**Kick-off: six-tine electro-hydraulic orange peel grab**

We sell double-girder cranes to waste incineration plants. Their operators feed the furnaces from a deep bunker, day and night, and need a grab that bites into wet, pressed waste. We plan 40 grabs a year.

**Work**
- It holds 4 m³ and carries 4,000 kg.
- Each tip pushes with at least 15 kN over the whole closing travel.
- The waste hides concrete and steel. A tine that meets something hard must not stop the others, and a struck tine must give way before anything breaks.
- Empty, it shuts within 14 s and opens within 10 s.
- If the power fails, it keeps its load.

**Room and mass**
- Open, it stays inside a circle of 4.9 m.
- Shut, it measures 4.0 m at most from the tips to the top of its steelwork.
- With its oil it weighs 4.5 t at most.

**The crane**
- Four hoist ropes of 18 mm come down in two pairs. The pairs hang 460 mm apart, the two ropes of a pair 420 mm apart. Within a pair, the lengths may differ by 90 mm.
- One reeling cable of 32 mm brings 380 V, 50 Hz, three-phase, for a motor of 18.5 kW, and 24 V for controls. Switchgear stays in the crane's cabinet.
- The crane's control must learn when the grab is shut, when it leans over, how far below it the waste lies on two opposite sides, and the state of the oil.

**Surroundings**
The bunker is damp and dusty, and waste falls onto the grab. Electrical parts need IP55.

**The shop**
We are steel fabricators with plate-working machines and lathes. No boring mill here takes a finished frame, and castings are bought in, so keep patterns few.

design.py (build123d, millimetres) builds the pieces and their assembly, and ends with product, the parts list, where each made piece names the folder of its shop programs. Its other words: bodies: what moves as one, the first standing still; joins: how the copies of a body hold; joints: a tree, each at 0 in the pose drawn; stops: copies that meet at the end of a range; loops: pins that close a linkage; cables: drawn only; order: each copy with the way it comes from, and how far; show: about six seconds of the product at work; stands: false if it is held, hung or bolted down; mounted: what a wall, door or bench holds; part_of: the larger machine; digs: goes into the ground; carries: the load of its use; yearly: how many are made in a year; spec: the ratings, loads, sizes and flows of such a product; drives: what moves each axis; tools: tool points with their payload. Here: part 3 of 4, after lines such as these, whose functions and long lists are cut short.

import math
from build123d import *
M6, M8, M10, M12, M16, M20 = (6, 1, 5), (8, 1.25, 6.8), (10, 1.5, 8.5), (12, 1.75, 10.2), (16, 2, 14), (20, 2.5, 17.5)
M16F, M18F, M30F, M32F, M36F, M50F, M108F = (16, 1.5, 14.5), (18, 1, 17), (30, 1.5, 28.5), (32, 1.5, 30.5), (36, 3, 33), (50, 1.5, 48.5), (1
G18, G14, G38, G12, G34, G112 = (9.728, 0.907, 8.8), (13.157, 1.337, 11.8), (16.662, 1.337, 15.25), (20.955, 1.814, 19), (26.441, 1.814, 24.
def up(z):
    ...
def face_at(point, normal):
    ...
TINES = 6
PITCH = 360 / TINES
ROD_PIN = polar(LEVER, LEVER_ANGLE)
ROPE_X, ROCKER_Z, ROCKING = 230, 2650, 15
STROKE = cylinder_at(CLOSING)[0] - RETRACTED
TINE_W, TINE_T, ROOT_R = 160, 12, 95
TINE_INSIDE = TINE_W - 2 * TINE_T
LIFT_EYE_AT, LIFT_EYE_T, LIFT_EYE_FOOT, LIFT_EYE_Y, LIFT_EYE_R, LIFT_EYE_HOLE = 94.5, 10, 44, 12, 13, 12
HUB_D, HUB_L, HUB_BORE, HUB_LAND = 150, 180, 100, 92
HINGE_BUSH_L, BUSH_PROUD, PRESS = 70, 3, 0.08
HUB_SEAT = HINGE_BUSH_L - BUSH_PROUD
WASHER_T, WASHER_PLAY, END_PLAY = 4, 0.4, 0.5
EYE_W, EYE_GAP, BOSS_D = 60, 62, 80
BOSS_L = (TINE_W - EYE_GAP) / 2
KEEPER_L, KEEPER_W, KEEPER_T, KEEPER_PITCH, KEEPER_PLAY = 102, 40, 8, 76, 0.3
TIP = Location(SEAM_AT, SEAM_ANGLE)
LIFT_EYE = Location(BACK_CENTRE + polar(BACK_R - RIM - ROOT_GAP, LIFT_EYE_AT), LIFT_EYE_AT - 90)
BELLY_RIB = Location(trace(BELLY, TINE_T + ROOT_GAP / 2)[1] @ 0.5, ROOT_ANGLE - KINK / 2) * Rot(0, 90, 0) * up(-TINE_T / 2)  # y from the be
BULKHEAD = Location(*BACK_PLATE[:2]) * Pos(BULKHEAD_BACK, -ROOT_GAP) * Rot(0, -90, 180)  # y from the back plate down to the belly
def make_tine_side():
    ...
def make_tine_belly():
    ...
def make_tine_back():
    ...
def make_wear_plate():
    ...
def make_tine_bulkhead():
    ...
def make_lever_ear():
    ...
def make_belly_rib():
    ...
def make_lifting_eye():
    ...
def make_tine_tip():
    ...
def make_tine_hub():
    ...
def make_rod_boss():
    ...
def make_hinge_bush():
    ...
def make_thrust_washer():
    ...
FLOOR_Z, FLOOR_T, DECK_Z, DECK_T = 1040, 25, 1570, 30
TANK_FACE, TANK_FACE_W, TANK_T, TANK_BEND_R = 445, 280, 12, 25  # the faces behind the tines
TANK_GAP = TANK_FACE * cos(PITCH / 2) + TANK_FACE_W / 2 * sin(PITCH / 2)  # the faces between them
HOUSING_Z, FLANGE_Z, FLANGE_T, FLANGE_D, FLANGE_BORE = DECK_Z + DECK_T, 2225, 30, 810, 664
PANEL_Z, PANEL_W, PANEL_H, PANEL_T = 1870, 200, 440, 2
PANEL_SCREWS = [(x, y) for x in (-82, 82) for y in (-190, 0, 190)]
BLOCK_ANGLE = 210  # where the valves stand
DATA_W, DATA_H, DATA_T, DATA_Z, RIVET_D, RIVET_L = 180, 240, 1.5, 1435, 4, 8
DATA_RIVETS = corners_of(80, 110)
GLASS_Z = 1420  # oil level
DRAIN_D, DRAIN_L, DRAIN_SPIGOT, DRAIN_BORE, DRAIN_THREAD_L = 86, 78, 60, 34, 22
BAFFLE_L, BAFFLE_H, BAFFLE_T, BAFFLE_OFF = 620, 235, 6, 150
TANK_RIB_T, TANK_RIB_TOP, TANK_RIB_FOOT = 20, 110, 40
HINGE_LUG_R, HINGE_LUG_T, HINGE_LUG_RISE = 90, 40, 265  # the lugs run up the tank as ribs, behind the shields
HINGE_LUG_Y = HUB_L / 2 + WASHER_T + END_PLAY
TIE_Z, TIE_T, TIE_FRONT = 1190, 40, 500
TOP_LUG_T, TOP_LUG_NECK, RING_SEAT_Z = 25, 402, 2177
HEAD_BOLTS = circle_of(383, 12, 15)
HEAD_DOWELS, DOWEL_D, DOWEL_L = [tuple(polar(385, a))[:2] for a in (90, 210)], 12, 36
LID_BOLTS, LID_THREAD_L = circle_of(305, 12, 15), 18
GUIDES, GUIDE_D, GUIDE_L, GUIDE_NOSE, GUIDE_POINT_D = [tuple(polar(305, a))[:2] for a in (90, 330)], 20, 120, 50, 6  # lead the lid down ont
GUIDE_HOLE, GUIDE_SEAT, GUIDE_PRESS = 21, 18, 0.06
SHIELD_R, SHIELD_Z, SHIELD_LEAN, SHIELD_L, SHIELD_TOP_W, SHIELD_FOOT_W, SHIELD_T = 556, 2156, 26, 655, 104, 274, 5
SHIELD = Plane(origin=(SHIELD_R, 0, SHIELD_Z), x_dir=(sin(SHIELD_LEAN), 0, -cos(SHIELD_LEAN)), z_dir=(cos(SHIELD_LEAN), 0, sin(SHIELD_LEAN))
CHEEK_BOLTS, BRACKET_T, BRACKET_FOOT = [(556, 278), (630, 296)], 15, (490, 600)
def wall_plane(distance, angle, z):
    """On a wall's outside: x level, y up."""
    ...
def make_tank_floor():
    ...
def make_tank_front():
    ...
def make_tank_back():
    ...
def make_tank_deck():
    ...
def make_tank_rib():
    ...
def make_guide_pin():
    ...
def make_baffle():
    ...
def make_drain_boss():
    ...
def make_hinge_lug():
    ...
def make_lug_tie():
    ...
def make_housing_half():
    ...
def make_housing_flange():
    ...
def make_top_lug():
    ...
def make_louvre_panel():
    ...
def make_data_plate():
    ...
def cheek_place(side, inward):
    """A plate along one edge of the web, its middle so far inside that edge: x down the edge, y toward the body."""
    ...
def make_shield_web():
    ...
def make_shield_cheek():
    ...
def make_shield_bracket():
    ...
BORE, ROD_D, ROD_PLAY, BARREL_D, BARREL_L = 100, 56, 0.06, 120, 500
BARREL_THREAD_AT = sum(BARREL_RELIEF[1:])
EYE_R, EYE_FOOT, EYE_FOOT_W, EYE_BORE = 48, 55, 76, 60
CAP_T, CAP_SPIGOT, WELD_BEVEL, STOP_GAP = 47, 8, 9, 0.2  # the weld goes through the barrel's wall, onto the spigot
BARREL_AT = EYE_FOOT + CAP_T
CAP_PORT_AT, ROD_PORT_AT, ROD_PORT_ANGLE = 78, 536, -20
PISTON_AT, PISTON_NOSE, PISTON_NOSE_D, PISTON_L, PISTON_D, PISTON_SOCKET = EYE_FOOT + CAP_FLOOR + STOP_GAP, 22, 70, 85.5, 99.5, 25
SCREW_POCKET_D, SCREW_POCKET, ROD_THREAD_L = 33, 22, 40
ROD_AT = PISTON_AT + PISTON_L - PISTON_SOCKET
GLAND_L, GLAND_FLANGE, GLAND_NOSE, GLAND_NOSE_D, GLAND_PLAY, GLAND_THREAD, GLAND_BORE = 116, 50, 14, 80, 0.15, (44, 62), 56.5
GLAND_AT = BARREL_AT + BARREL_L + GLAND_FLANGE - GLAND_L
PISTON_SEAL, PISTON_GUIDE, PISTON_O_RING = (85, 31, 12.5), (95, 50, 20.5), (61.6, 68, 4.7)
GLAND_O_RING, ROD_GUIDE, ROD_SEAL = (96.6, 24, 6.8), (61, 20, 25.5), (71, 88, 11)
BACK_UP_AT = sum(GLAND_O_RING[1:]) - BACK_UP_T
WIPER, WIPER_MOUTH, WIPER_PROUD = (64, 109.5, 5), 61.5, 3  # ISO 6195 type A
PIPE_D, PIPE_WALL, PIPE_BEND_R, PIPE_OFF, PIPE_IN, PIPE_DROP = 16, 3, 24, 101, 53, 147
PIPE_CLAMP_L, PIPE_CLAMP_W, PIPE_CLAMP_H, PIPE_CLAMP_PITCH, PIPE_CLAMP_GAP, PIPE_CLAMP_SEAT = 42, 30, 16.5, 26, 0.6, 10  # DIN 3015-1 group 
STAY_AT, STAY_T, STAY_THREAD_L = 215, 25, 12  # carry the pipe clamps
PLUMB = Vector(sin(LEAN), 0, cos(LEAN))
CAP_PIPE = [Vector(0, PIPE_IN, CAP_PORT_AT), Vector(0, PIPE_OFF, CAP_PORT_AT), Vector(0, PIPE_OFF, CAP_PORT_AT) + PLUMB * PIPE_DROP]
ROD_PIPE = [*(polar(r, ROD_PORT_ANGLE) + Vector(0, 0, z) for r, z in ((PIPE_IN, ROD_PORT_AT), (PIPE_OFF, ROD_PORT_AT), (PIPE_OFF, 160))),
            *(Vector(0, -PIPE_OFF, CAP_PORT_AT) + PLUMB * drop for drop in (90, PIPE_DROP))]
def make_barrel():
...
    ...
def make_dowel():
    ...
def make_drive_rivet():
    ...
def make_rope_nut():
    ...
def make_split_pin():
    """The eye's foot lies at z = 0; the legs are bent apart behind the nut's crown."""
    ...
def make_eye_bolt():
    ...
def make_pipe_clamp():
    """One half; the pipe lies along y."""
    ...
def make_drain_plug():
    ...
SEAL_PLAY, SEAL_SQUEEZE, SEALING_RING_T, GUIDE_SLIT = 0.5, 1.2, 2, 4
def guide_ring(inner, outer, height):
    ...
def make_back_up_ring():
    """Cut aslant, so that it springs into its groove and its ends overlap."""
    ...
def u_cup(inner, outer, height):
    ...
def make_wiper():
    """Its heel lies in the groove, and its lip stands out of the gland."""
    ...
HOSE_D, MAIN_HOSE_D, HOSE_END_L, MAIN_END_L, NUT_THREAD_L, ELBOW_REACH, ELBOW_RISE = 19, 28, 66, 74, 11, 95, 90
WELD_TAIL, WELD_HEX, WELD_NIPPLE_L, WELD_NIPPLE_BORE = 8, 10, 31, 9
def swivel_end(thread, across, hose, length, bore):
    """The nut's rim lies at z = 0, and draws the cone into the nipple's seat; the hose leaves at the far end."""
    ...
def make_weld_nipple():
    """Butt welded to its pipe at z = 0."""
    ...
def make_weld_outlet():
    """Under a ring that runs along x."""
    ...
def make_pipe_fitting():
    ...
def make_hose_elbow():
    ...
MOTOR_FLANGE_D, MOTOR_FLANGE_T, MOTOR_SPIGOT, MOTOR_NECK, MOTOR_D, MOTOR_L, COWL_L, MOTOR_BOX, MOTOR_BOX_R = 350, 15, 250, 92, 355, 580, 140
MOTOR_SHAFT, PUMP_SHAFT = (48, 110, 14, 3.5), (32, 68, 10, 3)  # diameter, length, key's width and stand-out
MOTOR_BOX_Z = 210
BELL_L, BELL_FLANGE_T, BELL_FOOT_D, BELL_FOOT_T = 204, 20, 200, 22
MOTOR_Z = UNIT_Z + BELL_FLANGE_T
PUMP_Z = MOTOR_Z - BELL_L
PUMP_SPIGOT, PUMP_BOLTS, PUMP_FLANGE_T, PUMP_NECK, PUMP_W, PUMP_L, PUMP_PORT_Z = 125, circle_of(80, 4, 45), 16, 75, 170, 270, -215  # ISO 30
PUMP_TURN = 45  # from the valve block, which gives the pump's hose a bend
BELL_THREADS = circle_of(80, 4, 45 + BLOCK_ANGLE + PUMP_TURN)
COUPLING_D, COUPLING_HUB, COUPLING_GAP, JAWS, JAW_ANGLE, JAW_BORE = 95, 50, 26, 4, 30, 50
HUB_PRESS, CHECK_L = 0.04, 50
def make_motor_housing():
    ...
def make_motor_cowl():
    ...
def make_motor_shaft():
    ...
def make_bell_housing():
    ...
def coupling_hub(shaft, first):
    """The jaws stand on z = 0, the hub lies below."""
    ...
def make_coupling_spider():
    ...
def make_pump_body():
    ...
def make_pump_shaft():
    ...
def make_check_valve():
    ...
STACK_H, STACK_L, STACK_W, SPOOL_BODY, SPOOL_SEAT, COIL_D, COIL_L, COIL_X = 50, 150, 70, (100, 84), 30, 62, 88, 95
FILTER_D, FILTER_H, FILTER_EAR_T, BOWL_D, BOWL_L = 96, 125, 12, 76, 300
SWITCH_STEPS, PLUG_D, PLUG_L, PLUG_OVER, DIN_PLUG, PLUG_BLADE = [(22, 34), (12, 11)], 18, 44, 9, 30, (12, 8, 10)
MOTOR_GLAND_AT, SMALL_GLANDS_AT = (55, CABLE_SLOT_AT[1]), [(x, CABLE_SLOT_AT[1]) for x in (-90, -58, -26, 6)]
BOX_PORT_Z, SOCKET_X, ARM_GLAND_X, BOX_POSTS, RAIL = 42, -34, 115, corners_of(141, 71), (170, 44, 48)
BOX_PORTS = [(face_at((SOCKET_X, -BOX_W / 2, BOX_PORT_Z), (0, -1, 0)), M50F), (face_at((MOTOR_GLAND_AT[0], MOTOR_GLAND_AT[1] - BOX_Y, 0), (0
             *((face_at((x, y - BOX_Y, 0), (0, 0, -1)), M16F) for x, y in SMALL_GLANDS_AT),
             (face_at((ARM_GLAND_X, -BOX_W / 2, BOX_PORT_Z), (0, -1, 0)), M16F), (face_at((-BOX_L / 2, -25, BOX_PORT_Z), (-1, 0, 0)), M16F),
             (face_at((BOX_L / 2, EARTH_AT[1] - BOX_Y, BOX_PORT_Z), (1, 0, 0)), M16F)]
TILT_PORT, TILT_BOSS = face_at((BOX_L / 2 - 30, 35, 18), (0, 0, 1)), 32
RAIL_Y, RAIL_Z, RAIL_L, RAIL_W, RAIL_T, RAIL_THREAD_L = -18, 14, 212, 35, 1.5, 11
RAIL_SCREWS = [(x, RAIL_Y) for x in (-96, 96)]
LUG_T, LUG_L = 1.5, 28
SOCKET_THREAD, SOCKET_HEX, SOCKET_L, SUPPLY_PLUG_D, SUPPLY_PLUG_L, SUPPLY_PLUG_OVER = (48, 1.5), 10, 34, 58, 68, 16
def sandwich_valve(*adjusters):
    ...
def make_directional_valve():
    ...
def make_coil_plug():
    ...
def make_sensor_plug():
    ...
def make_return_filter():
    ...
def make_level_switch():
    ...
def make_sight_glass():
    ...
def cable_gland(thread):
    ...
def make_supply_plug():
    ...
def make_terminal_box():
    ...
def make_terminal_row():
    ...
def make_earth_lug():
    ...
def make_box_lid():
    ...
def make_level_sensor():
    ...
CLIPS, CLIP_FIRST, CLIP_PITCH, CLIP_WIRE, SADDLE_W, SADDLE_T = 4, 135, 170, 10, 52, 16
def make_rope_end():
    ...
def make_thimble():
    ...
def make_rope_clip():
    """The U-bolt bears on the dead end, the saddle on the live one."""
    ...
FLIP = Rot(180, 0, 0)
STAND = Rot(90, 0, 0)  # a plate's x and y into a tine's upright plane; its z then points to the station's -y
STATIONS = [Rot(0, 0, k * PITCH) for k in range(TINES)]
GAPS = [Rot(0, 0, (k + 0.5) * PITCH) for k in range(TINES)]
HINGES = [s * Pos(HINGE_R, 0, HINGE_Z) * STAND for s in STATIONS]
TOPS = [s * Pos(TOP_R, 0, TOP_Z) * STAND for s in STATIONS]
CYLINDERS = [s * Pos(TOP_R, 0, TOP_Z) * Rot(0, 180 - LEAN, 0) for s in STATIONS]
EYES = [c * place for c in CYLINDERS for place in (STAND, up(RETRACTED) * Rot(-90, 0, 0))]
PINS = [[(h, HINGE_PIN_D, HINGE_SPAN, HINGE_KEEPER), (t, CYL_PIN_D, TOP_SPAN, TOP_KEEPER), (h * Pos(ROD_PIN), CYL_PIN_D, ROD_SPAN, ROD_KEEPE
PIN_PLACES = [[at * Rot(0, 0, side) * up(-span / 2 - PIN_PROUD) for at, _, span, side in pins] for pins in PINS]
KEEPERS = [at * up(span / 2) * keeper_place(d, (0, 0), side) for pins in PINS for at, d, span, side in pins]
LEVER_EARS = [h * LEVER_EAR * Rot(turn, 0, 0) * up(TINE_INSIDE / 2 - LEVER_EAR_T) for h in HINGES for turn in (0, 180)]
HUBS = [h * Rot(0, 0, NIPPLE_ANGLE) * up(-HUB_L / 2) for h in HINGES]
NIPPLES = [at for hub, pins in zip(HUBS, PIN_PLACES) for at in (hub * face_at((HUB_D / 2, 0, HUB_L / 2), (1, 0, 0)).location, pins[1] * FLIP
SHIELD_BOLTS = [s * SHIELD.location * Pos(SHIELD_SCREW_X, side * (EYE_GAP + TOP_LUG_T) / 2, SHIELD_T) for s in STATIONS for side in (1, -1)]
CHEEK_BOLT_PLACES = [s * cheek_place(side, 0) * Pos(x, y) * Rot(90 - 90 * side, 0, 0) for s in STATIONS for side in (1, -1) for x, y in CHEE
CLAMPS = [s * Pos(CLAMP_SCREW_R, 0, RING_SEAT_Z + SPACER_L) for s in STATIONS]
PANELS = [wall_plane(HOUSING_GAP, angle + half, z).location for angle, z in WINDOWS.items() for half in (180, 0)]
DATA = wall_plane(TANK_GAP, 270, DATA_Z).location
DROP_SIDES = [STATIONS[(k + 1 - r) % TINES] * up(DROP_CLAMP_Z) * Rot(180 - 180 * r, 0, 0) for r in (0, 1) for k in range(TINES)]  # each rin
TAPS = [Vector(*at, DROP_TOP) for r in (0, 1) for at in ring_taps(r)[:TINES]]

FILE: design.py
DROPS = [Plane(origin=tap, x_dir=(side * Pos(DROP_FOOT)).position + Vector(0, 0, DROP_TOP - DROP_CLAMP_Z) - tap, z_dir=(0, 0, 1)).location for tap, side in zip(TAPS, DROP_SIDES)]
BRANCHES = [[Pos(x, y, RING_Z) * Rot(0, 0, math.degrees(math.atan2(y, x)) + 90) for x, y in ring_taps(r)] for r in (0, 1)]
FEEDS = [branches[TINES] * up(-FEED_L) for branches in BRANCHES]
BARREL_STAYS = [c * Rot(0, 0, ROD_PORT_ANGLE) * up(STAY_AT) for c in CYLINDERS]
PIPE_CLAMPS = [stay * wall_plane(PIPE_OFF, 0, 0).location for stay in BARREL_STAYS] + [side * Pos(DROP_FOOT) * wall_plane(0, 0, 0).location for side in DROP_SIDES]
WELD_NIPPLES = [d * Pos(DROP_PIPE[-1]) * FLIP for d in DROPS] + [c * face_at(pipe[-1], PLUMB).location for pipe in (CAP_PIPE, ROD_PIPE) for c in CYLINDERS]
HOSE_ENDS = [nipple * up(WELD_NIPPLE_L - NUT_THREAD_L) for nipple in WELD_NIPPLES]
FEED_ENDS = [f * up(NUT_THREAD_L) * FLIP for f in FEEDS]
PUMP = up(PUMP_Z) * Rot(0, 0, BLOCK_ANGLE + PUMP_TURN)
PUMP_PORTS = [PUMP * Plane(origin=(side * PUMP_W / 2, 0, PUMP_PORT_Z), x_dir=(0, 0, 1), z_dir=(side, 0, 0)).location for side in (1, -1)]
BLOCK_PORTS = [BLOCK * (Plane(origin=mouth, x_dir=(0, 0, 1), z_dir=way) if way[2] == 0 else face_at(mouth, way)).location for mouth, way, _, thread, _ in BLOCK_WAYS if thread]
MAIN_END = BLOCK * Pos(*VALVE_P, LID_Z - BLOCK_Z) * FLIP
FITTINGS = [BLOCK_PORTS[0], FILTER * FILTER_PORT.location]
PUMP_ELBOW_TURN, FEED_ELBOW_TURN = 45, 15
ELBOWS = [PUMP_PORTS[0] * up(CHECK_L) * Rot(0, 0, PUMP_ELBOW_TURN), BLOCK_PORTS[3] * Rot(0, 0, -FEED_ELBOW_TURN), BLOCK_PORTS[4] * Rot(0, 0, FEED_ELBOW_TURN)]
STACK = [BLOCK * up(BLOCK_H + k * STACK_H) for k in range(3)]
SPOOL = STACK[-1] * up(STACK_H)
COIL_PLUGS = [SPOOL * Pos(side * COIL_X, 0, SPOOL_BODY[1]) for side in (-1, 1)]
SWITCH_TOP = 10 + sum(step for _, step in SWITCH_STEPS)
SENSOR_PLUGS = [at * up(SWITCH_TOP - PLUG_OVER) for at in (BLOCK_PORTS[1], Pos(*LEVEL_SWITCH_AT, LID_TOP))]
COUPLING_Z = PUMP_Z + PUMP_SHAFT[1]
HANGERS = [Rot(0, 0, angle) * Pos(ROPE_X, 0, ROCKER_Z) * Plane.YZ.location for angle in (0, 180)]
ROPE_PINS = [h * Pos(x, y, ROCKER_W / 2) * Rot(0, 0, -90 if y else 90) * FLIP for h in HANGERS for x, y in ROCKER_HOLES]
ROPE_NIPPLES = [pin * up(-PIN_HEAD_T) * FLIP for pin in ROPE_PINS]
SPLIT_PINS = [pin * face_at((SPLIT_PIN_SHANK / 2, 0, SPLIT_HOLE_Z), (1, 0, 0)).location * Rot(0, 0, 90) for pin in ROPE_PINS]
ROPES = [h * Pos(side * ROPE_PIN_Y, ROPE_PIN_Z) * Rot(0, 90 - 90 * side, 0) for h in HANGERS for side in (-1, 1)]
DRUM = Pos(0, DRUM_Y, PLATE_TOP) * Plane.YZ.location
DRUM_AXIS = DRUM * Pos(0, DRUM_Z - PLATE_TOP)
BAR = DRUM * Location(BAR_AT, BAR_ANGLE)
ARMS = [Rot(0, 0, angle) * STAND * Location((ARM_FROM, PLATE_TOP + ARM_RISE), -ARM_SLOPE) for angle in ARM_ANGLES]
LEAD_CAPS = [arm * Rot(0, -90, 0) for arm in ARMS]
ARM_CAPS = [arm * Pos(ARM_L, 0) * Rot(0, 90, 0) for arm in ARMS]
FEET = [Rot(0, 0, angle) * Pos(FOOT_AT, 0, PLATE_TOP) for angle in ARM_ANGLES]
BOX = Pos(0, BOX_Y, PLATE_TOP)
BOX_GLANDS = [BOX * plane.location for plane, _ in BOX_PORTS]
SUPPLY_PLUG = BOX_GLANDS[0] * up(SOCKET_L - SUPPLY_PLUG_OVER)
EARTH = Pos(*EARTH_AT, PLATE_TOP)
MOTOR_GLAND = Pos(*MOTOR_GLAND_AT, MOTOR_Z + MOTOR_BOX_Z + MOTOR_BOX / 2)
BOLT_PLACES = {
    "Keeper bolt": [k * Pos(side * KEEPER_PITCH / 2, 0, KEEPER_T) for k in KEEPERS for side in (1, -1)],
    "Cheek bolt": CHEEK_BOLT_PLACES,
    "Shield bolt": SHIELD_BOLTS,
    "Clamp bolt": [c * Pos(0, side * (EYE_GAP + TOP_LUG_T) / 2, CLAMP_T) for c in CLAMPS for side in (1, -1)],
    "Lid bolt": [Pos(x, y, LID_TOP) for x, y in LID_BOLTS],
    "Head bolt": [Pos(x, y, COLLAR_Z) for x, y in HEAD_BOLTS],
    "Motor bolt": [Pos(x, y, MOTOR_Z + MOTOR_FLANGE_T) for x, y in MOTOR_BOLTS],
    "Pump bolt": [PUMP * Pos(x, y, -PUMP_FLANGE_T) * FLIP for x, y in PUMP_BOLTS],
    "Filter bolt": [FILTER * Pos(x, y, FILTER_EAR_T) for x, y in FILTER_EARS],
    "Panel bolt": [p * Pos(x, y, PANEL_T) for p in PANELS for x, y in PANEL_SCREWS],
    "Drum bolt": [DRUM * turn * Pos(x, y, DRUM_GAP / 2 + DRUM_T + DRUM_LUG_T) for turn in (Pos(), Rot(0, 180, 0)) for x, y in DRUM_BOLTS],
    "Arm bolt": [f * Pos(x, y, FOOT_T) for f in FEET for x, y in FOOT_BOLTS],
    "Box bolt": [BOX * Pos(x, y, BOX_WALL) for x, y in BOX_FEET],
    "Box lid bolt": [BOX * Pos(x, y, BOX_H + BOX_LID) for x, y in BOX_POSTS],
    "Rail bolt": [BOX * Pos(x, y, RAIL_Z + RAIL_T) for x, y in RAIL_SCREWS],
    "Earth bolt": [EARTH * up(LUG_T)],
    "Bar bolt": [BAR * end.location * up(DRUM_T) for end in BAR_ENDS]}


def placed(piece, places):
    return [place * piece for place in places]


def pairs(places, inner, thickness):
    """Two plates at each place, their inner faces so far to each side of it."""
    return [place * up(z) for place in places for z in (inner, -inner - thickness)]


def within(places, place):
    return [outer * place for outer in places]


def bolts(name):
    return placed(hex_bolt(*BOLTS[name]), BOLT_PLACES[name])


if __name__ == "__main__":
    assembly = Compound(children=[
        up(FLOOR_Z) * make_tank_floor(),  # Tank floor-1
        up(FLOOR_Z + FLOOR_T) * Rot(0, 0, 180) * make_tank_front(),  # Tank front-1
        up(FLOOR_Z + FLOOR_T) * make_tank_back(),  # Tank back-1
        up(DECK_Z) * make_tank_deck(),  # Tank deck-1

        *placed(make_tank_rib(), pairs(within(STATIONS, Pos(TANK_FACE - TANK_T, 0, FLOOR_Z + FLOOR_T) * STAND), EYE_GAP / 2, TANK_RIB_T)),  # Tank rib
        wall_plane(BAFFLE_OFF, FILTER_ANGLE, FLOOR_Z + FLOOR_T).location * make_baffle(),  # Baffle-1
        up(FLOOR_Z - DRAIN_L) * make_drain_boss(),  # Drain boss-1
        *placed(make_hinge_lug(), pairs(HINGES, HINGE_LUG_Y, HINGE_LUG_T)),  # Hinge lug
        *placed(make_lug_tie(), within(GAPS, Pos(TANK_GAP, 0, TIE_Z))),  # Lug tie
        *placed(make_shield_bracket(), [s * cheek_place(side, SHIELD_T + BRACKET_T / 2) for s in STATIONS for side in (1, -1)]),  # Shield bracket
        *placed(make_housing_half(), [up(HOUSING_Z) * Rot(0, 0, angle) for angle in (0, 180)]),  # Housing half
        up(FLANGE_Z) * make_housing_flange(),  # Housing flange-1
        *placed(make_top_lug(), pairs(TOPS, EYE_GAP / 2, TOP_LUG_T)),  # Top lug
        *placed(make_lug_stay(), DROP_SIDES),  # Lug stay
        up(FLOOR_Z - DRAIN_L) * FLIP * ring(30.3, 36, SEALING_RING_T),  # Sealing ring-1
        up(FLOOR_Z - DRAIN_L - SEALING_RING_T) * FLIP * make_drain_plug(),  # Drain plug-1
        wall_plane(TANK_GAP, 90, GLASS_Z).location * make_sight_glass(),  # Sight glass-1
        DATA * make_data_plate(),  # Data plate-1
        *placed(make_drive_rivet(), [DATA * Pos(x, y, DATA_T) for x, y in DATA_RIVETS]),  # Drive rivet
        *placed(make_dowel(), [Pos(x, y, SKIRT_Z - DOWEL_L / 2) for x, y in HEAD_DOWELS]),  # Dowel
        *placed(make_guide_pin(), [Pos(x, y, HOUSING_Z - GUIDE_SEAT) for x, y in GUIDES]),  # Guide pin
        *placed(make_louvre_panel(), PANELS),  # Louvre panel
        *bolts("Panel bolt"),  # Panel bolt

        *placed(make_tine_side(), pairs(HINGES, TINE_INSIDE / 2, TINE_T)),  # Tine side
        *placed(make_tine_belly(), HINGES),  # Tine belly
        *placed(make_tine_back(), HINGES),  # Tine back
        *placed(make_wear_plate(), HINGES),  # Wear plate
        *placed(make_tine_bulkhead(), within(HINGES, BULKHEAD)),  # Tine bulkhead
        *placed(make_lever_ear(), LEVER_EARS),  # Lever ear
        *placed(make_belly_rib(), within(HINGES, BELLY_RIB)),  # Belly rib
        *placed(make_lifting_eye(), within(HINGES, LIFT_EYE * up(-LIFT_EYE_T / 2))),  # Lifting eye
        *placed(make_tine_tip(), within(HINGES, TIP)),  # Tine tip
        *placed(make_tine_hub(), HUBS),  # Tine hub
        *placed(make_rod_boss(), pairs(within(HINGES, Pos(ROD_PIN)), EYE_GAP / 2, BOSS_L)),  # Rod boss
        *placed(make_hinge_bush(), pairs(HINGES, HUB_L / 2 - HUB_SEAT, HINGE_BUSH_L)),  # Hinge bush
        *placed(make_thrust_washer(), pairs(HINGES, HUB_L / 2, WASHER_T)),  # Thrust washer
        *placed(make_hinge_pin(), [pins[0] for pins in PIN_PLACES]),  # Hinge pin
        *placed(make_top_pin(), [pins[1] for pins in PIN_PLACES]),  # Top pin
        *placed(make_rod_pin(), [pins[2] for pins in PIN_PLACES]),  # Rod pin
        *placed(make_keeper(), KEEPERS),  # Keeper
        *bolts("Keeper bolt"),  # Keeper bolt
        *placed(screw_in(G18, 5.5, 11, 3, [(5, 3), (6.5, 4.5)]), NIPPLES + ROPE_NIPPLES),  # Grease nipple

        *placed(make_barrel(), within(CYLINDERS, up(BARREL_AT))),  # Barrel
        *placed(make_cylinder_cap(), within(CYLINDERS, up(EYE_FOOT))),  # Cylinder cap
        *placed(make_cylinder_eye(), within(EYES, up(-EYE_W / 2))),  # Cylinder eye
        *placed(make_eye_bush(), within(EYES, up(-EYE_W / 2))),  # Eye bush
        *placed(make_barrel_stay(), BARREL_STAYS),  # Barrel stay
        *placed(make_cap_pipe(), CYLINDERS),  # Cap pipe
        *placed(make_rod_pipe(), CYLINDERS),  # Rod pipe
        *placed(make_gland(), within(CYLINDERS, up(GLAND_AT))),  # Gland
        *placed(o_ring(96, 4), within(CYLINDERS, up(GLAND_AT + (GLAND_O_RING[1] + BACK_UP_AT) / 2))),  # Gland O-ring
        *placed(make_back_up_ring(), within(CYLINDERS, up(GLAND_AT + BACK_UP_AT))),  # Back-up ring
        *placed(guide_ring(ROD_D, ROD_GUIDE[0], ROD_GUIDE[2] - SEAL_PLAY), within(CYLINDERS, up(GLAND_AT + ROD_GUIDE[1]))),  # Rod guide
        *placed(u_cup(ROD_D - SEAL_SQUEEZE, ROD_SEAL[0] + SEAL_SQUEEZE, ROD_SEAL[2]), within(CYLINDERS, up(GLAND_AT + ROD_SEAL[1]))),  # Rod seal
        *placed(make_wiper(), within(CYLINDERS, up(GLAND_AT + WIPER[1]))),  # Wiper
        *placed(make_piston_rod(), within(CYLINDERS, up(ROD_AT))),  # Piston rod
        *placed(make_piston(), within(CYLINDERS, up(PISTON_AT))),  # Piston
        *placed(ring(PISTON_SEAL[0] - SEAL_SQUEEZE, BORE + SEAL_SQUEEZE, PISTON_SEAL[2] - SEAL_PLAY), within(CYLINDERS, up(PISTON_AT + PISTON_SEAL[1]))),  # Piston seal
        *placed(guide_ring(PISTON_GUIDE[0], BORE - ROD_PLAY, PISTON_GUIDE[2] - SEAL_PLAY), within(CYLINDERS, up(PISTON_AT + PISTON_GUIDE[1]))),  # Piston guide
        *placed(o_ring(55, 3.5), within(CYLINDERS, up(PISTON_AT + PISTON_O_RING[1] + PISTON_O_RING[2] / 2))),  # Piston O-ring
        *placed(cap_screw(M20, PISTON_SCREW_L, 30, 17), within(CYLINDERS, up(PISTON_AT + SCREW_POCKET) * FLIP)),  # Piston screw

        *placed(make_shield_web(), within(STATIONS, SHIELD.location)),  # Shield web
        *placed(make_shield_cheek(), [s * cheek_place(side, SHIELD_T / 2) for s in STATIONS for side in (1, -1)]),  # Shield cheek
        *bolts("Shield bolt"),  # Shield bolt
        *bolts("Cheek bolt"),  # Cheek bolt

        up(HOUSING_Z) * make_lid_gasket(),  # Lid gasket-1
        up(LID_Z) * make_tank_lid(),  # Tank lid-1
        *bolts("Lid bolt"),  # Lid bolt
        *placed(make_eye_bolt(), [Pos(x, y, LID_TOP) * Rot(0, 0, math.degrees(math.atan2(y, x)) + 90) for x, y in LID_EYES]),  # Eye bolt
        up(LID_TOP) * make_bell_gasket(),  # Bell gasket-1
        FILTER * up(-GASKET_GAP) * make_filter_gasket(),  # Filter gasket-1
        up(MOTOR_Z) * make_motor_housing(),  # Motor housing-1
        up(MOTOR_Z + MOTOR_L - COWL_L) * make_motor_cowl(),  # Motor cowl-1
        up(MOTOR_Z) * make_motor_shaft(),  # Motor shaft-1
        *bolts("Motor bolt"),  # Motor bolt
        up(MOTOR_Z) * make_bell_housing(),  # Bell housing-1
        up(COUPLING_Z + COUPLING_GAP) * FLIP * coupling_hub(MOTOR_SHAFT, 0),  # Motor hub-1
        up(COUPLING_Z) * make_coupling_spider(),  # Coupling spider-1
        up(COUPLING_Z) * coupling_hub(PUMP_SHAFT, 180 / JAWS),  # Pump hub-1
        PUMP * make_pump_body(),  # Pump body-1
        up(PUMP_Z) * make_pump_shaft(),  # Pump shaft-1
        *bolts("Pump bolt"),  # Pump bolt
        PUMP_PORTS[1] * screw_in(G112, 20, 55, 14, [(86, 150)]),  # Suction strainer-1
        PUMP_PORTS[0] * make_check_valve(),  # Check valve-1
        BLOCK * make_valve_block(),  # Valve block-1
        BLOCK * Pos(*VALVE_P, BLOCK_GROOVE_H / 2) * o_ring(34, 3),  # Block O-ring-1
        *placed(cap_screw(M8, BLOCK_BOLT_L, 13, 6), [BLOCK * Pos(x, y, BLOCK_H) for x, y in BLOCK_SCREWS]),  # Block bolt
        STACK[0] * sandwich_valve(1),  # Relief valve-1
        STACK[1] * sandwich_valve(1, -1),  # Shock valve-1
        STACK[2] * sandwich_valve(1, -1),  # Holding valve-1
        SPOOL * make_directional_valve(),  # Directional valve-1
        *placed(cap_screw(M6, VALVE_SCREW_L, 10, 5), [SPOOL * Pos(x, y, SPOOL_SEAT) for x, y in VALVE_SCREWS]),  # Valve screw
        BLOCK_PORTS[1] * screw_in(G14, 11, 22, 10, SWITCH_STEPS),  # Pressure switch-1
        BLOCK_PORTS[2] * screw_in(G14, 11, 19, 8, [(16, 26)]),  # Test coupling-1
        FILTER * make_return_filter(),  # Return filter-1
        *bolts("Filter bolt"),  # Filter bolt
        Pos(*BREATHER_AT, LID_TOP) * screw_in(G34, 14, 32, 10, [(26, 20), (66, 50)]),  # Breather-1
        Pos(*LEVEL_SWITCH_AT, LID_TOP) * make_level_switch(),  # Level switch-1
        *placed(make_pipe_fitting(), FITTINGS),  # Pipe fitting
        BLOCK * make_return_pipe(),  # Return pipe-1
        MAIN_END * screw_in(G34, 14, 32, 22, [(24, 6), (MAIN_HOSE_D + 6, MAIN_END_L - 28)], 15),  # Main hose end-1
        *placed(make_hose_elbow(), ELBOWS),  # Hose elbow
        *placed(make_coil_plug(), COIL_PLUGS),  # Coil plug
        *placed(make_sensor_plug(), SENSOR_PLUGS),  # Sensor plug

        up(RING_Z) * make_closing_ring(),  # Closing ring-1
        up(RING_Z) * make_opening_ring(),  # Opening ring-1
        *placed(make_weld_outlet(), [place for branches in BRANCHES for place in branches[:TINES]]),  # Weld outlet
        *placed(make_drop_pipe(), DROPS),  # Drop pipe
        *placed(make_weld_nipple(), WELD_NIPPLES),  # Weld nipple
        *placed(make_pipe_clamp(), [clamp * half for clamp in PIPE_CLAMPS for half in (FLIP, Pos())]),  # Pipe clamp
        *placed(cap_screw(M6, CLAMP_SCREW_L, 10, 5), [clamp * Pos(side * PIPE_CLAMP_PITCH / 2, 0, PIPE_CLAMP_SEAT) for clamp in PIPE_CLAMPS for side in (1, -1)]),  # Clamp screw
        *placed(make_feed_nipple(), FEEDS),  # Feed nipple
        *placed(ring(6.4, SPACER_D, SPACER_L), within(BOLT_PLACES["Clamp bolt"], up(-CLAMP_T - SPACER_L))),  # Clamp spacer
        *placed(make_clamp_liner(), within(CLAMPS, up(-LINER_T))),  # Clamp liner
        *placed(make_ring_clamp(), CLAMPS),  # Ring clamp
        *bolts("Clamp bolt"),  # Clamp bolt
        *placed(swivel_end(G38, 22, HOSE_D, HOSE_END_L, 8), HOSE_ENDS),  # Hose end
        *placed(swivel_end(G34, 32, MAIN_HOSE_D, MAIN_END_L, 15), FEED_ENDS),  # Feed hose end

        up(SKIRT_Z) * FLIP * make_skirt(),  # Skirt-1
        up(HEAD_Z) * make_head_flange(),  # Head flange-1
        up(COLLAR_Z) * make_collar(),  # Collar-1
        up(PLATE_Z) * make_head_plate(),  # Head plate-1
        *bolts("Head bolt"),  # Head bolt
        *placed(make_post(), within(HANGERS, up(-POST_T / 2))),  # Post
        *placed(make_post_bush(), within(HANGERS, up(-POST_T / 2))),  # Post bush
        *placed(make_post_pad(), pairs(within(HANGERS, Pos(0, PLATE_TOP - ROCKER_Z)), POST_T / 2, PAD_T)),  # Post pad
        *placed(make_rocker_plate(), pairs(HANGERS, ROCKER_GAP / 2, ROCKER_T)),  # Rocker plate
        *placed(make_rocker_tie(), [h * Pos(side * (ROCKER_L - ROCKER_TIE_T) / 2, ROCKER_TOP - ROCKER_TIE_W / 2) for h in HANGERS for side in (-1, 1)]),  # Rocker tie
        *placed(make_pin_stop(), within(HANGERS, Pos(0, ROPE_PIN_Z / 2, ROCKER_W / 2))),  # Pin stop
        *placed(make_rope_pin(), ROPE_PINS),  # Rope pin
        *placed(ring(37, PIN_HEAD_D, NUT_WASHER_T), within(ROPE_PINS, up(ROCKER_W))),  # Rope washer
        *placed(make_rope_nut(), within(ROPE_PINS, up(ROCKER_W + NUT_WASHER_T))),  # Rope nut
        *placed(make_split_pin(), SPLIT_PINS),  # Split pin
        *placed(make_thimble(), ROPES),  # Thimble
        *placed(make_rope_end(), ROPES),  # Rope end
        *placed(make_rope_clip(), [r * Pos(0, CLIP_FIRST + k * CLIP_PITCH) for r in ROPES for k in range(CLIPS)]),  # Rope clip
        *placed(make_drum_lug(), pairs([DRUM], DRUM_GAP / 2 + DRUM_T, DRUM_LUG_T)),  # Drum lug
        *placed(make_drum_cheek(), pairs([DRUM], DRUM_GAP / 2, DRUM_T)),  # Drum cheek
        DRUM_AXIS * make_drum_core(),  # Drum core-1
        BAR * make_cable_bar(),  # Cable bar-1
        *bolts("Bar bolt"),  # Bar bolt
        *bolts("Drum bolt"),  # Drum bolt
        *placed(make_arm(), ARMS),  # Arm
        *placed(make_arm_foot(), FEET),  # Arm foot
        *placed(make_arm_cap(), ARM_CAPS),  # Arm cap
        *placed(make_lead_cap(), LEAD_CAPS),  # Lead cap
        *placed(make_sensor_cup(), within(ARMS, CUP)),  # Sensor cup
        *placed(make_level_sensor(), within(ARMS, CUP)),  # Level sensor
        *bolts("Arm bolt"),  # Arm bolt
        BOX * make_terminal_box(),  # Terminal box-1
        BOX * Pos(0, RAIL_Y, RAIL_Z) * make_terminal_row(),  # Terminal row-1
        *bolts("Rail bolt"),  # Rail bolt
        EARTH * make_earth_lug(),  # Earth lug-1
        *bolts("Earth bolt"),  # Earth bolt
        BOX * TILT_PORT.location * screw_in(M18F, 12, 24, 6, [(18, 26)]),  # Tilt switch-1
        BOX * up(BOX_H) * make_box_lid(),  # Box lid-1
        *bolts("Box bolt"),  # Box bolt
        *bolts("Box lid bolt"),  # Box lid bolt
        BOX_GLANDS[0] * screw_in(M50F, 8, 55, SOCKET_HEX, [(SOCKET_THREAD[0], SOCKET_L - SOCKET_HEX)]),  # Supply socket-1
        SUPPLY_PLUG * make_supply_plug(),  # Supply plug-1
        *placed(cable_gland(M32F), [BOX_GLANDS[1], MOTOR_GLAND]),  # Motor gland
        *placed(cable_gland(M16F), BOX_GLANDS[2:] + within(LEAD_CAPS, up(CLAMP_T))),  # Small gland
    ])


# ---------------------------------------------------------------- product
RED, DARK = "#b81c38 paint", "#34323a paint"
S235, S355, C45, ALLOY, BRONZE = "mild steel S235", "structural steel S355", "steel C45", "alloy steel 42CrMo4", "phosphor bronze"
PRESSURE, SHOCK, FLOW = 18, 22, 85  # MPa, litres a minute
PUSH = round(PRESSURE * math.pi * BORE ** 2 / 4, -3)
ROD_SPEED = round(FLOW * 1e6 / 60 / TINES / (PUSH / PRESSURE))
PAYLOAD = 4000


def xyz(vector):
    return [round(v, 3) for v in Vector(vector)]


def point(place, *local):
    return xyz((place * Pos(*local)).position if local else place.position)


def way(place, *local):
    return [round(v, 6) for v in (place * Pos(*(local or (0, 0, 1)))).position - place.position]


def named(piece, first, count=1):
    return [f"{piece}-{first + k + 1}" for k in range(count)]


def share(piece, k, count=1):
    """The copies of a piece that belong to the k-th of several like groups."""
    return named(piece, k * count, count)


def thread_of(thread, start, end, male=False):
    return {"male": male, "d": thread[0], "pitch": thread[1], "from": xyz(start), "to": xyz(end)}


def stud(thread, length):
    return [thread_of(thread, (0, 0, 0), (0, 0, -length), True)]


def port(plane, thread, depth):
    return thread_of(thread, plane.origin, plane.origin - plane.z_dir * depth)


def made(material, finish=RED, **more):
    return {"material": material, "finish": finish, **more}


def bought(name, material, finish, grams, threads=None, **more):
    return {"bought": name, "material": material, "finish": finish, "grams": grams, **({"threads": threads} if threads else {}), **more}


MADE = {
    **{name: made(S355) for name in ("Tank floor", "Tank deck", "Tank rib", "Drain boss", "Hinge lug", "Lug tie", "Shield bracket", "Housing flange", "Top lug", "Tine side", "Tine belly", "Tine back", "Tine bulkhead", "Belly rib",
                                     "Lever ear", "Lifting eye", "Tine hub", "Rod boss", "Keeper", "Cylinder cap", "Cylinder eye", "Barrel stay", "Tank lid", "Closing ring", "Opening ring",
                                     "Lug stay", "Head flange", "Collar", "Head plate", "Post", "Post pad", "Rocker plate", "Rocker tie", "Pin stop", "Drum lug", "Arm foot")},
    **{name: made(S235) for name in ("Tank front", "Tank back", "Baffle", "Housing half", "Shield web", "Shield cheek", "Cap pipe", "Rod pipe", "Drop pipe", "Ring clamp", "Skirt", "Arm", "Arm cap", "Lead cap", "Sensor cup")},
    **{name: made(S235, DARK) for name in ("Drum cheek", "Drum core")},
    **{name: made(S235, "zinc steel") for name in ("Cable bar", "Guide pin", "Return pipe")},
    **{name: made("rubber NBR", "black rubber") for name in ("Lid gasket", "Bell gasket", "Filter gasket", "Clamp liner")},
    **{name: made(ALLOY) for name in ("Hinge pin", "Top pin", "Rod pin")},
    **{name: made(BRONZE, "bronze") for name in ("Thrust washer", "Eye bush", "Post bush")},
    "Feed nipple": made(S355, threads=[thread_of(G34, (0, 0, 0), (0, 0, FEED_THREAD_L), True)]),
    "Barrel": made(S355, threads=[thread_of(M108F, (0, 0, BARREL_L), (0, 0, BARREL_THREAD_AT))]),
    "Gland": made(C45, "zinc steel", threads=[thread_of(M108F, (0, 0, GLAND_THREAD[0]), (0, 0, GLAND_THREAD[1]), True)]),
    "Rope pin": made(ALLOY, threads=[thread_of(M36F, (0, 0, ROCKER_W + PIN_RELIEF[2]), (0, 0, ROCKER_W + PIN_THREAD_L), True)]),
    "Wear plate": made("wear steel 450 HB"), "Tine tip": made(ALLOY), "Hinge bush": made("case-hardening steel 16MnCr5", "steel"), "Piston rod": made(C45, "chrome"), "Piston": made(C45, "steel"),
    "Louvre panel": made("steel DC01"), "Data plate": made("stainless steel 304", "stainless steel"), "Valve block": made(C45, "blackened steel")}
MOTOR = "IEC induction motor 180M B5, 18.5 kW, 1470 rpm, 380 V, 36 A, IP55, with thermistors"
PUMP_NAME = "axial piston pump, 63 cm3, power regulated, 250 bar, ISO 3019-2 flange 125"
ZINC = ("zinc steel", "zinc steel")
BOUGHT = {
    **{name: {"bought": f"ISO4017 M{thread[0]}x{length}", "finish": RED if name in ("Keeper bolt", "Cheek bolt", "Shield bolt", "Head bolt", "Panel bolt", "Drum bolt", "Arm bolt") else "zinc steel"}
       for name, (thread, length) in BOLTS.items()},
    "Piston screw": {"bought": f"ISO4762 M20x{PISTON_SCREW_L}"}, "Dowel": {"bought": f"ISO2338 {DOWEL_D}x{DOWEL_L}"},
    "Block bolt": {"bought": f"ISO4762 M8x{BLOCK_BOLT_L}"}, "Clamp screw": {"bought": f"ISO4762 M6x{CLAMP_SCREW_L}", "finish": "zinc steel"},
    **{name: {"bought": f"ORING {size}", "material": "rubber NBR"} for name, size in (("Gland O-ring", "96x4"), ("Piston O-ring", "55x3.5"), ("Block O-ring", "34x3"))},
    "Eye bolt": bought("eye bolt DIN580 M12, 340 kg, steel C15E, zinc-plated", "forged steel C15E", "zinc steel", 163, stud(M12, EYE_BOLT_L)),
    "Drive rivet": bought("grooved drive rivet ISO 8746 4 x 8", "stainless steel 304", "stainless steel", 1),
    "Sealing ring": bought("sealing ring DIN 7603 A 30 x 36", "copper", "copper", 5),
    "Drain plug": bought("screw plug DIN908 M30x1.5, steel, hexagon socket 17", S235, "zinc steel", 96, stud(M30F, 16)),
    "Sight glass": bought("oil sight glass G3/4 with seal", "brass", "brass", 70, stud(G34, 11)),
    "Grease nipple": bought("straight cone-head grease nipple, G1/8", *ZINC, 6, stud(G18, 5.5)),
    "Back-up ring": bought("split back-up ring 96.6 x 103 x 1.7, scarf-cut PTFE, ISO 3601-4 type T2, 400 bar", "PTFE", "white plastic", 4),
    "Rod guide": bought("split guide ring 56 x 61 x 25, fabric phenolic", "phenolic laminate", "brown plastic", 15),
    "Piston guide": bought("split guide ring 100 x 95 x 20, fabric phenolic", "phenolic laminate", "brown plastic", 20),
    "Rod seal": bought("TPU lip seal for a 56 rod, groove 71 x 11, 400 bar", "TPU", "blue", 14),
    "Wiper": bought("rod wiper seal 56 x 64 x 5, ISO 6195 type A", "rubber NBR", "black rubber", 6),
    "Piston seal": bought("double-acting piston seal 100 x 85 x 12, 400 bar", "rubber NBR", "black rubber", 32),
    "Motor housing": bought(MOTOR, "cast iron", "#3c4046 paint", 160000, [port(face_at((*MOTOR_GLAND_AT, MOTOR_BOX_Z + MOTOR_BOX / 2), (0, 0, 1)), M32F, 12)]),
    "Motor cowl": bought(MOTOR, "mild steel", "#3c4046 paint", 4000),
    "Motor shaft": bought(MOTOR, C45, "steel", 10000),

    "Bell housing": bought("bell housing PK 350/204, VDMA 24561", "aluminium A356", "aluminium", 6500, [port(face_at((x, y, -BELL_L), (0, 0, -1)), M12, BELL_FOOT_T) for x, y in BELL_THREADS]),
    "Motor hub": bought("jaw coupling hub size 42, bore 48 with keyway", "cast iron", "steel", 2300),
    "Pump hub": bought("jaw coupling hub size 42, bore 32 with keyway", "cast iron", "steel", 2700),
    "Coupling spider": bought("spider for a jaw coupling size 42, 92 Shore A, 265 N m", "TPU", "orange plastic", 80),
    "Pump body": bought(PUMP_NAME, "cast iron", "dark grey paint", 34000, [port(face_at((side * PUMP_W / 2, 0, PUMP_PORT_Z), (side, 0, 0)), thread, 24) for side, thread in ((1, G34), (-1, G112))]),
    "Pump shaft": bought(PUMP_NAME, C45, "steel", 900),
    "Suction strainer": bought("suction strainer G1 1/2, 125 micron, 130 l/min", "stainless steel 304", "stainless steel", 600, stud(G112, 20)),
    "Check valve": bought("in-line check valve G3/4 with ED seal, 100 l/min, 350 bar", *ZINC, 480, stud(G34, 14) + [port(face_at((0, 0, CHECK_L), (0, 0, 1)), G34, PORT_THREAD_L)]),
    "Relief valve": bought("pilot-operated sandwich relief valve ISO 4401-05, P to T, set to 180 bar, with O-rings", "cast iron", "blackened steel", 3700),
    "Shock valve": bought(f"direct-acting sandwich relief valve ISO 4401-05, A and B to T, set to {10 * SHOCK} bar, with anti-cavitation checks and O-rings", "cast iron", "blackened steel", 4000),
    "Holding valve": bought("double sandwich counterbalance valve ISO 4401-05, pilot ratio 8 to 1, set to 260 bar, 140 l/min, with O-rings", "cast iron", "blackened steel", 4200),
    "Directional valve": bought("4/3 solenoid valve ISO 4401-05, open centre, 160 l/min, two coils 24 V 36 W, with O-rings", "cast iron", "#28527a paint", 5900),
    "Valve screw": bought(f"tie screw of an ISO 4401-05 valve stack's bolt kit, M6 x {VALVE_SCREW_L}, class 12.9, hexagon socket 5", "alloy steel", "blackened steel", 45, stud(M6, VALVE_SCREW_L)),
    "Pressure switch": bought("pressure switch G1/4 with ED seal, 170 bar, 24 V, M12 socket, IP67", "stainless steel 304", "stainless steel", 120, stud(G14, 11) + [thread_of((12, 1), (0, 0, SWITCH_TOP), (0, 0, SWITCH_TOP - 11), True)]),
    "Level switch": bought("oil level and temperature switch G1/2 with seal, 24 V, M12 socket, IP67", "brass", "brass", 260, stud(G12, 14) + [thread_of((12, 1), (0, 0, SWITCH_TOP), (0, 0, SWITCH_TOP - 11), True)]),
    "Sensor plug": bought("keyed M12 cable plug, 4 poles, IP67", "PA6", "black plastic", 25, [thread_of((12, 1), (0, 0, 0), (0, 0, PLUG_OVER))]),
    "Coil plug": bought("keyed valve plug EN 175301-803 A, with suppressor diode, IP65", "PA6", "black plastic", 30),
    "Test coupling": bought("pressure test coupling G1/4 with ED seal and cap, 400 bar", *ZINC, 70, stud(G14, 11)),
    "Return filter": bought("tank-top return filter G3/4, 10 micron, 160 l/min, with bypass", "aluminium A380", "aluminium", 1900, [port(FILTER_PORT, G34, PORT_THREAD_L)]),
    "Breather": bought("filler breather G3/4 with seal, 10 micron, with splash valve", "PA6", "black plastic", 150, stud(G34, 14)),
    "Pipe fitting": bought("straight cutting ring fitting ISO 8434-1, 22 L, stud G3/4 with ED seal, 160 bar", *ZINC, 190, stud(G34, 14)),
    "Main hose end": bought("crimped hose end DN19, swivel male G3/4 with ED seal, 280 bar", *ZINC, 280, stud(G34, 14)),
    "Hose elbow": bought("crimped hose end DN19, 90 degrees, swivel male G3/4 with ED seal, 280 bar", *ZINC, 440, stud(G34, 14)),
    "Feed hose end": bought("crimped hose end DN19, swivel nut G3/4 with 60 degree cone and O-ring, ISO 8434-6, 280 bar", *ZINC, 270, [thread_of(G34, (0, 0, 0), (0, 0, NUT_THREAD_L + 1))]),
    "Hose end": bought("crimped hose end DN10, swivel nut G3/8 with 60 degree cone and O-ring, ISO 8434-6, 330 bar", *ZINC, 113, [thread_of(G38, (0, 0, 0), (0, 0, NUT_THREAD_L + 1))]),
    "Weld nipple": bought("weld-on hexagon nipple for tube 16 x 3, G3/8 with 60 degree seat, ISO 8434-6, 400 bar, unplated", S355, RED, 50,
                          [thread_of(G38, (0, 0, WELD_NIPPLE_L), (0, 0, WELD_TAIL + WELD_HEX), True)]),
    "Weld outlet": bought("forged socket weld outlet, tube 16 on tube 25, 400 bar, unplated", S355, RED, 45),
    "Pipe clamp": bought("half of a pipe clamp DIN 3015-1, group 2, for tube 16", "PP", "black plastic", 9),
    "Clamp spacer": bought("steel distance tube 6.4 x 10 x 28", *ZINC, 10),
    "Rope washer": bought("washer ISO 7089 size 36", "zinc steel", RED, 92),
    "Rope nut": bought("castle nut DIN 935 M36 x 3", "zinc steel", RED, 440, [thread_of(M36F, (0, 0, 0), (0, 0, NUT_H))]),
    "Split pin": bought("split pin ISO1234 6.3 x 63, zinc-plated steel", "mild steel", "zinc steel", 17, set=True),
    "Thimble": bought("solid thimble DIN 3091 for 18 mm rope, bored 50", "ductile iron", "zinc steel", 1400),
    "Rope end": bought("wire rope 18 mm, 6 x 36, 200 kN: the end of the crane's hoist rope", "steel", "zinc steel", 3200),
    "Rope clip": bought("wire rope clip EN 13411-5 for 18 mm rope", *ZINC, 300),
    "Level sensor": bought("ultrasonic distance sensor M30, 6 m, 24 V, 4 to 20 mA, with fixed lead, IP67", "brass", "nickel-plated", 190, stud(M30F, CUP_TOP)),
    "Terminal box": bought("steel enclosure 300 x 160 x 87, IP66, with feet and rail bosses", "mild steel", DARK, 3600, [port(plane, thread, BOX_WALL) for plane, thread in BOX_PORTS] + [port(TILT_PORT, M18F, 14)]
                           + [port(face_at((x, y, BOX_H), (0, 0, 1)), M6, 16) for x, y in BOX_POSTS] + [port(face_at((x, y, RAIL_Z), (0, 0, 1)), M6, RAIL_THREAD_L) for x, y in RAIL_SCREWS]),
    "Terminal row": bought("terminal block on a 35 mm rail: 3 terminals 10 mm2, 57 A, 1 earth terminal, 14 terminals 2.5 mm2", "PA6 V0", "grey plastic", 420),
    "Earth lug": bought("crimp ring terminal DIN 46234 for M8, 10 mm2", "copper", "tin", 4),
    "Box lid": bought("gasketed steel lid for the terminal box 300 x 160", "mild steel", DARK, 1200),
    "Tilt switch": bought("tilt switch M18, 35 degrees, 24 V, IP67", "brass", "nickel-plated", 70, stud(M18F, 12)),
    "Supply socket": bought("keyed circular power inlet M50, 4 contacts 500 V 60 A and 14 contacts 10 A, IP67", "aluminium 6061-T6", "black", 220,
                            stud(M50F, 8) + [thread_of(SOCKET_THREAD, (0, 0, SOCKET_L), (0, 0, SOCKET_L - 20), True)]),
    "Supply plug": bought("keyed circular power plug of the crane's cable, 4 contacts 500 V 60 A and 14 contacts 10 A, with cable clamp, IP67", "aluminium 6061-T6", "black", 340,
                          [thread_of(SOCKET_THREAD, (0, 0, 0), (0, 0, SUPPLY_PLUG_OVER))]),
    "Motor gland": bought("one-piece nickel-plated gland M32 x 1.5 for cables to 21 mm, IP68", "brass", "nickel-plated", 120, stud(M32F, 8)),
    "Small gland": bought("one-piece nickel-plated gland M16 x 1.5 for leads to 8 mm, IP68", "brass", "nickel-plated", 25, stud(M16F, 8))}

ABOVE, BELOW = [0, 0, 1], [0, 0, -1]
bodies, joins, joints, loops, stops, drives, cables = {"body": ["Tank floor-1"]}, [], [], [], [], [], []


def put(copies, source=None, travel=0, **more):
    return {"put": [copies] if isinstance(copies, str) else copies, **({"from": source, "travel": travel} if source else {}), **more}


def group(name, steps):
    return {"group": name, "steps": steps}


def join(kind, copies, *others):
    joins.extend([a, b, kind] for a in ([copies] if isinstance(copies, str) else copies) for b in others)


def screw(name, first=0, count=None):
    """Steps that drive these bolts, each along its own axis."""
    places, steps = BOLT_PLACES[name], {}
    for k in range(first, first + (count or len(places))):
        steps.setdefault(tuple(way(places[k])), []).append(f"{name}-{k + 1}")
    return [put(copies, list(source), BOLTS[name][1] + 3) for source, copies in steps.items()]


def fit(copy, place, travel=25):
    return put(copy, way(place), travel)


def keep(k, which):
    """A pin goes in from its keeper's side; the keeper drops into its slot. At the top pin, keeper and bolts come in under the skirt."""
    n, pin = 3 * k + which, ("Hinge pin", "Top pin", "Rod pin")[which]
    under_skirt = [way(STATIONS[k], 300, 0, -80)] * (pin == "Top pin")
    return [put(f"{pin}-{k + 1}", way(PIN_PLACES[k][which]), PINS[k][which][2] + 10),
            put(f"Keeper-{n + 1}", path=[way(KEEPERS[n], 0, -14, 0), way(KEEPERS[n], 0, 0, 30), *under_skirt]),
            put(share("Keeper bolt", n, 2), path=[way(KEEPERS[n], 0, 0, 33), *under_skirt])]


# Welds are MAG fillet or butt welds; the rod's eye is friction welded, the pipes are TIG welded.
# The seams of deck, ribs and shells, the barrels' caps and the tips go through the whole wall.
# A tine's sides and rib are welded to its belly inside and out, before the back plate closes the box.
# Each lever ear has a fillet of 10 round its boss, and of 8 to side, bulkhead and back.
# Bolts are class 8.8 and go in with medium thread locker, which also seals those that pass through the tank lid; the piston screw is class 12.9, tightened to 550 N m.
tank = [put("Tank floor-1"), put("Drain boss-1", BELOW, 40), put("Baffle-1", ABOVE, 20), put("Tank front-1", ABOVE, 260), put("Tank back-1", ABOVE, 520),
        put(named("Tank rib", 0, 2 * TINES), ABOVE, 520), put("Tank deck-1", ABOVE, 20), put("Housing half-1", ABOVE, 20), put("Housing half-2", [0, -1, 0], 150), put("Housing flange-1", ABOVE, 20)]
join("weld", ["Drain boss-1", "Baffle-1"], "Tank floor-1")
join("weld", ["Tank front-1", "Tank back-1"], "Tank floor-1", "Tank deck-1")
join("weld", named("Housing half", 0, 2), "Tank deck-1", "Housing flange-1")
join("weld", "Tank front-1", "Tank back-1")
join("weld", "Housing half-1", "Housing half-2")
join("press", named("Drive rivet", 0, 4), "Tank front-1")
join("press", named("Guide pin", 0, 2), "Tank deck-1")
join("press", named("Dowel", 0, 2), "Housing flange-1")
limbs, shields = [], []
for k in range(TINES):
    n, out, across, along = k + 1, way(STATIONS[k], 1, 0, 0), way(HINGES[k]), way(CYLINDERS[k])
    back, against = [-v for v in across], [-v for v in along]
    lugs, tops, ribs, brackets, cheeks = (share(piece, k, 2) for piece in ("Hinge lug", "Top lug", "Tank rib", "Shield bracket", "Shield cheek"))
    stays, clamp = [f"Lug stay-{(k - 1) % TINES + 1}", f"Lug stay-{TINES + n}"], share("Pipe clamp", k, 2)
    nipples, off = [f"Weld nipple-{2 * TINES + n}", f"Weld nipple-{3 * TINES + n}"], way(PIPE_CLAMPS[k])
    sides, ears, bosses, bushes, washers, eyes, eye_bushes = (share(piece, k, 2) for piece in ("Tine side", "Lever ear", "Rod boss", "Hinge bush", "Thrust washer", "Cylinder eye", "Eye bush"))
    halves = [int(not 0 < (k * PITCH + turn) % 360 < 180) for turn in (-1, 1)]  # the half shell behind each plate of a pair
    for lug, top, rib, bracket, stay, half in zip(lugs, tops, ribs, brackets[::-1], stays, halves):
        join("weld", [lug, rib, bracket], ("Tank back-1", "Tank front-1")[half])
        join("weld", [lug, rib], "Tank floor-1")
        join("weld", [top, rib], "Tank deck-1")
        join("weld", top, f"Housing half-{half + 1}", "Housing flange-1", stay)
        tank += [put(lug, out, 60), put(bracket, out, 60), put(top, out, 120), put(stay, out, 80)]
    join("weld", f"Lug tie-{n}", lugs[1], share("Hinge lug", n % TINES, 2)[0], ("Tank back-1", "Tank front-1")[k >= TINES / 2])

    join("weld", sides, *(f"{piece}-{n}" for piece in ("Tine belly", "Tine back", "Tine bulkhead", "Belly rib", "Tine hub", "Tine tip", "Wear plate")))
    join("weld", f"Belly rib-{n}", f"Tine belly-{n}")
    join("weld", [f"Tine bulkhead-{n}", f"Tine tip-{n}"], f"Tine belly-{n}", f"Tine back-{n}")
    join("weld", f"Wear plate-{n}", f"Tine back-{n}", f"Tine tip-{n}")
    join("weld", f"Lifting eye-{n}", f"Tine back-{n}")
    for side, ear, boss in zip(sides, ears, bosses):
        join("weld", boss, side, ear)
        join("weld", ear, side, f"Tine bulkhead-{n}", f"Tine back-{n}")
    join("press", bushes, f"Tine hub-{n}")
    join("weld", f"Barrel-{n}", *(f"{piece}-{n}" for piece in ("Cylinder cap", "Barrel stay", "Rod pipe")))
    for nipple, pipe in zip(nipples, ("Cap pipe", "Rod pipe")):
        join("weld", nipple, f"{pipe}-{n}")
    join("weld", [eyes[0], f"Cap pipe-{n}"], f"Cylinder cap-{n}")
    join("weld", eyes[1], f"Piston rod-{n}")
    for eye, bush in zip(eyes, eye_bushes):
        join("press", bush, eye)
    join("snap", [f"Rod guide-{n}", f"Back-up ring-{n}"], f"Gland-{n}")
    join("snap", f"Piston guide-{n}", f"Piston-{n}")
    join("weld", cheeks, f"Shield web-{n}")

    bodies[f"tine {n}"] = [*sides, *ears, *bosses, *bushes, *washers, f"Keeper-{3 * n}", *named("Keeper bolt", 6 * k + 4, 2), f"Grease nipple-{3 * n - 2}", f"Grease nipple-{3 * n}",
                           *(f"{piece}-{n}" for piece in ("Tine belly", "Tine back", "Wear plate", "Tine bulkhead", "Belly rib", "Lifting eye", "Tine tip", "Tine hub", "Rod pin"))]
    bodies[f"barrel {n}"] = [eyes[0], eye_bushes[0], f"Hose end-{2 * TINES + n}", f"Hose end-{3 * TINES + n}", *nipples, *clamp, *share("Clamp screw", k, 2),
                             *(f"{piece}-{n}" for piece in ("Barrel", "Cylinder cap", "Barrel stay", "Cap pipe", "Rod pipe", "Gland", "Gland O-ring", "Back-up ring", "Rod guide", "Rod seal", "Wiper"))]
    bodies[f"rod {n}"] = [eyes[1], eye_bushes[1], *(f"{piece}-{n}" for piece in ("Piston rod", "Piston", "Piston seal", "Piston guide", "Piston O-ring", "Piston screw"))]
    # Neither hinge turns all round: the stroke and its stops take the tine from 0 to 68 degrees and rock the cylinder by 4, so only the stroke has a range
    joints += [{"name": f"tine {n}", "type": "hinge", "on": "body", "moves": f"tine {n}", "at": point(HINGES[k]), "axis": back},
               {"name": f"cylinder {n}", "type": "hinge", "on": "body", "moves": f"barrel {n}", "at": point(TOPS[k]), "axis": back},
               {"name": f"stroke {n}", "type": "slide", "on": f"barrel {n}", "moves": f"rod {n}", "at": point(CYLINDERS[k], 0, 0, GLAND_AT), "axis": along, "range": [0, round(STROKE + STOP_GAP / 2, 1)]}]
    loops.append({"between": [f"rod {n}", f"tine {n}"], "at": point(PINS[k][2][0]), "axis": back})
    # The brake is the oil locked behind one holding valve; the six cylinders share it and the pump, so they are not moved one by one and speed is their mean
    drives.append({"joint": f"stroke {n}", "by": [f"Barrel-{n}", f"Piston-{n}"], "rated": PUSH, "peak": PUSH, "speed": ROD_SPEED, "brake": True})
    stops += [{"joint": f"stroke {n}", "at": end, "between": [f"Piston-{n}", f"{piece}-{n}"]} for end, piece in zip(joints[-1]["range"], ("Cylinder cap", "Gland"))]

    limbs += [
        group(f"gland {n}", [put(f"Gland-{n}"), put(f"Back-up ring-{n}", against, 45), put(f"Gland O-ring-{n}", against, 45), put(f"Rod guide-{n}", against, 50), put(f"Rod seal-{n}", along, 40), put(f"Wiper-{n}", along, 20)]),
        group(f"piston {n}", [put(f"Piston-{n}"), put(f"Piston O-ring-{n}", along, 20), put(f"Piston seal-{n}", against, 50), put(f"Piston guide-{n}", along, 35)]),
        group(f"ram {n}", [put(f"Piston rod-{n}"), put(eyes[1], along, 20), put(eye_bushes[1], across, 70), put(f"@gland {n}", against, 510), put(f"@piston {n}", against, 35),
                           put(f"Piston screw-{n}", against, 100)]),
        group(f"cylinder {n}", [put(f"Barrel-{n}"), put(f"Cylinder cap-{n}", against, 20), put(eyes[0], against, 20), put(f"Barrel stay-{n}", off, 20), put(f"Cap pipe-{n}", back, 20),
                                put(f"Rod pipe-{n}", off, 40), put(nipples, BELOW, 15), put(eye_bushes[0], across, 70),
                                put(clamp[0], path=[way(CYLINDERS[k], 0, 0, 40), way(PIPE_CLAMPS[k], 0, 0, -12), way(PIPE_CLAMPS[k], 50, 0, 0)]), put(clamp[1], off, 20),
                                put(share("Clamp screw", k, 2), off, CLAMP_SCREW_L + 10), put(f"@ram {n}", along, 560)]),
        put(f"@cylinder {n}", along, 1200), *keep(k, 1), fit(f"Grease nipple-{3 * n - 1}", NIPPLES[3 * k + 1], 10),
        group(f"claw {n}", [put(f"Tine belly-{n}"), put(sides[1], back, 300), put(ears[1], across, 60), put(bosses[1], across, 60), put(f"Tine hub-{n}", across, 40),
                            put(sides[0], across, 300), put(ears[0], ABOVE, 250), put(bosses[0], across, 60),
                            put(f"Belly rib-{n}", way(HINGES[k] * BELLY_RIB, 0, 1, 0), 320), put(f"Tine bulkhead-{n}", way(HINGES[k] * BULKHEAD, 0, -1, 0), 320), put(f"Tine back-{n}", way(HINGES[k], 1, 1, 0), 60),
                            put(f"Tine tip-{n}", way(HINGES[k] * TIP, 0, -1, 0), 200), put(f"Wear plate-{n}", out, 40), put(f"Lifting eye-{n}", ABOVE, 30),
                            put(bushes[0], across, 80), put(bushes[1], back, 80), put(washers[0], across, 10), put(washers[1], back, 10), fit(f"Grease nipple-{3 * n - 2}", NIPPLES[3 * k], 10)]),
        put(f"@claw {n}", out, 500), *keep(k, 0), *keep(k, 2), fit(f"Grease nipple-{3 * n}", NIPPLES[3 * k + 2], 10)]
    shields += [group(f"shield {n}", [put(f"Shield web-{n}"), put(cheeks[0], back, 30), put(cheeks[1], across, 30)]), fit(f"@shield {n}", STATIONS[k] * SHIELD.location, 420),
                *screw("Shield bolt", 2 * k, 2), *screw("Cheek bolt", 4 * k, 4)]
tank += [put(f"Lug tie-{k + 1}", way(GAPS[k], 1, 0, 0), 150) for k in range(TINES)]

MOTOR_UNIT, PUMP_UNIT = ["Motor housing-1", "Motor cowl-1", "Motor shaft-1"], ["Pump body-1", "Pump shaft-1"]
bodies["pump drive"] = ["Motor shaft-1", "Motor hub-1", "Coupling spider-1", "Pump hub-1", "Pump shaft-1"]
joints.append({"name": "motor", "type": "hinge", "on": "body", "moves": "pump drive", "at": [0, 0, MOTOR_Z], "axis": ABOVE})
drives.append({"joint": "motor", "by": ["Motor housing-1", "Motor shaft-1"], "rated": 120, "peak": 265, "speed": 1470 * 6})
join("press", "Motor hub-1", "Motor shaft-1")
join("press", "Pump hub-1", "Pump shaft-1")
join("press", named("Coil plug", 0, 2), "Directional valve-1")  # pushed on, and held by the plug's own centre screw
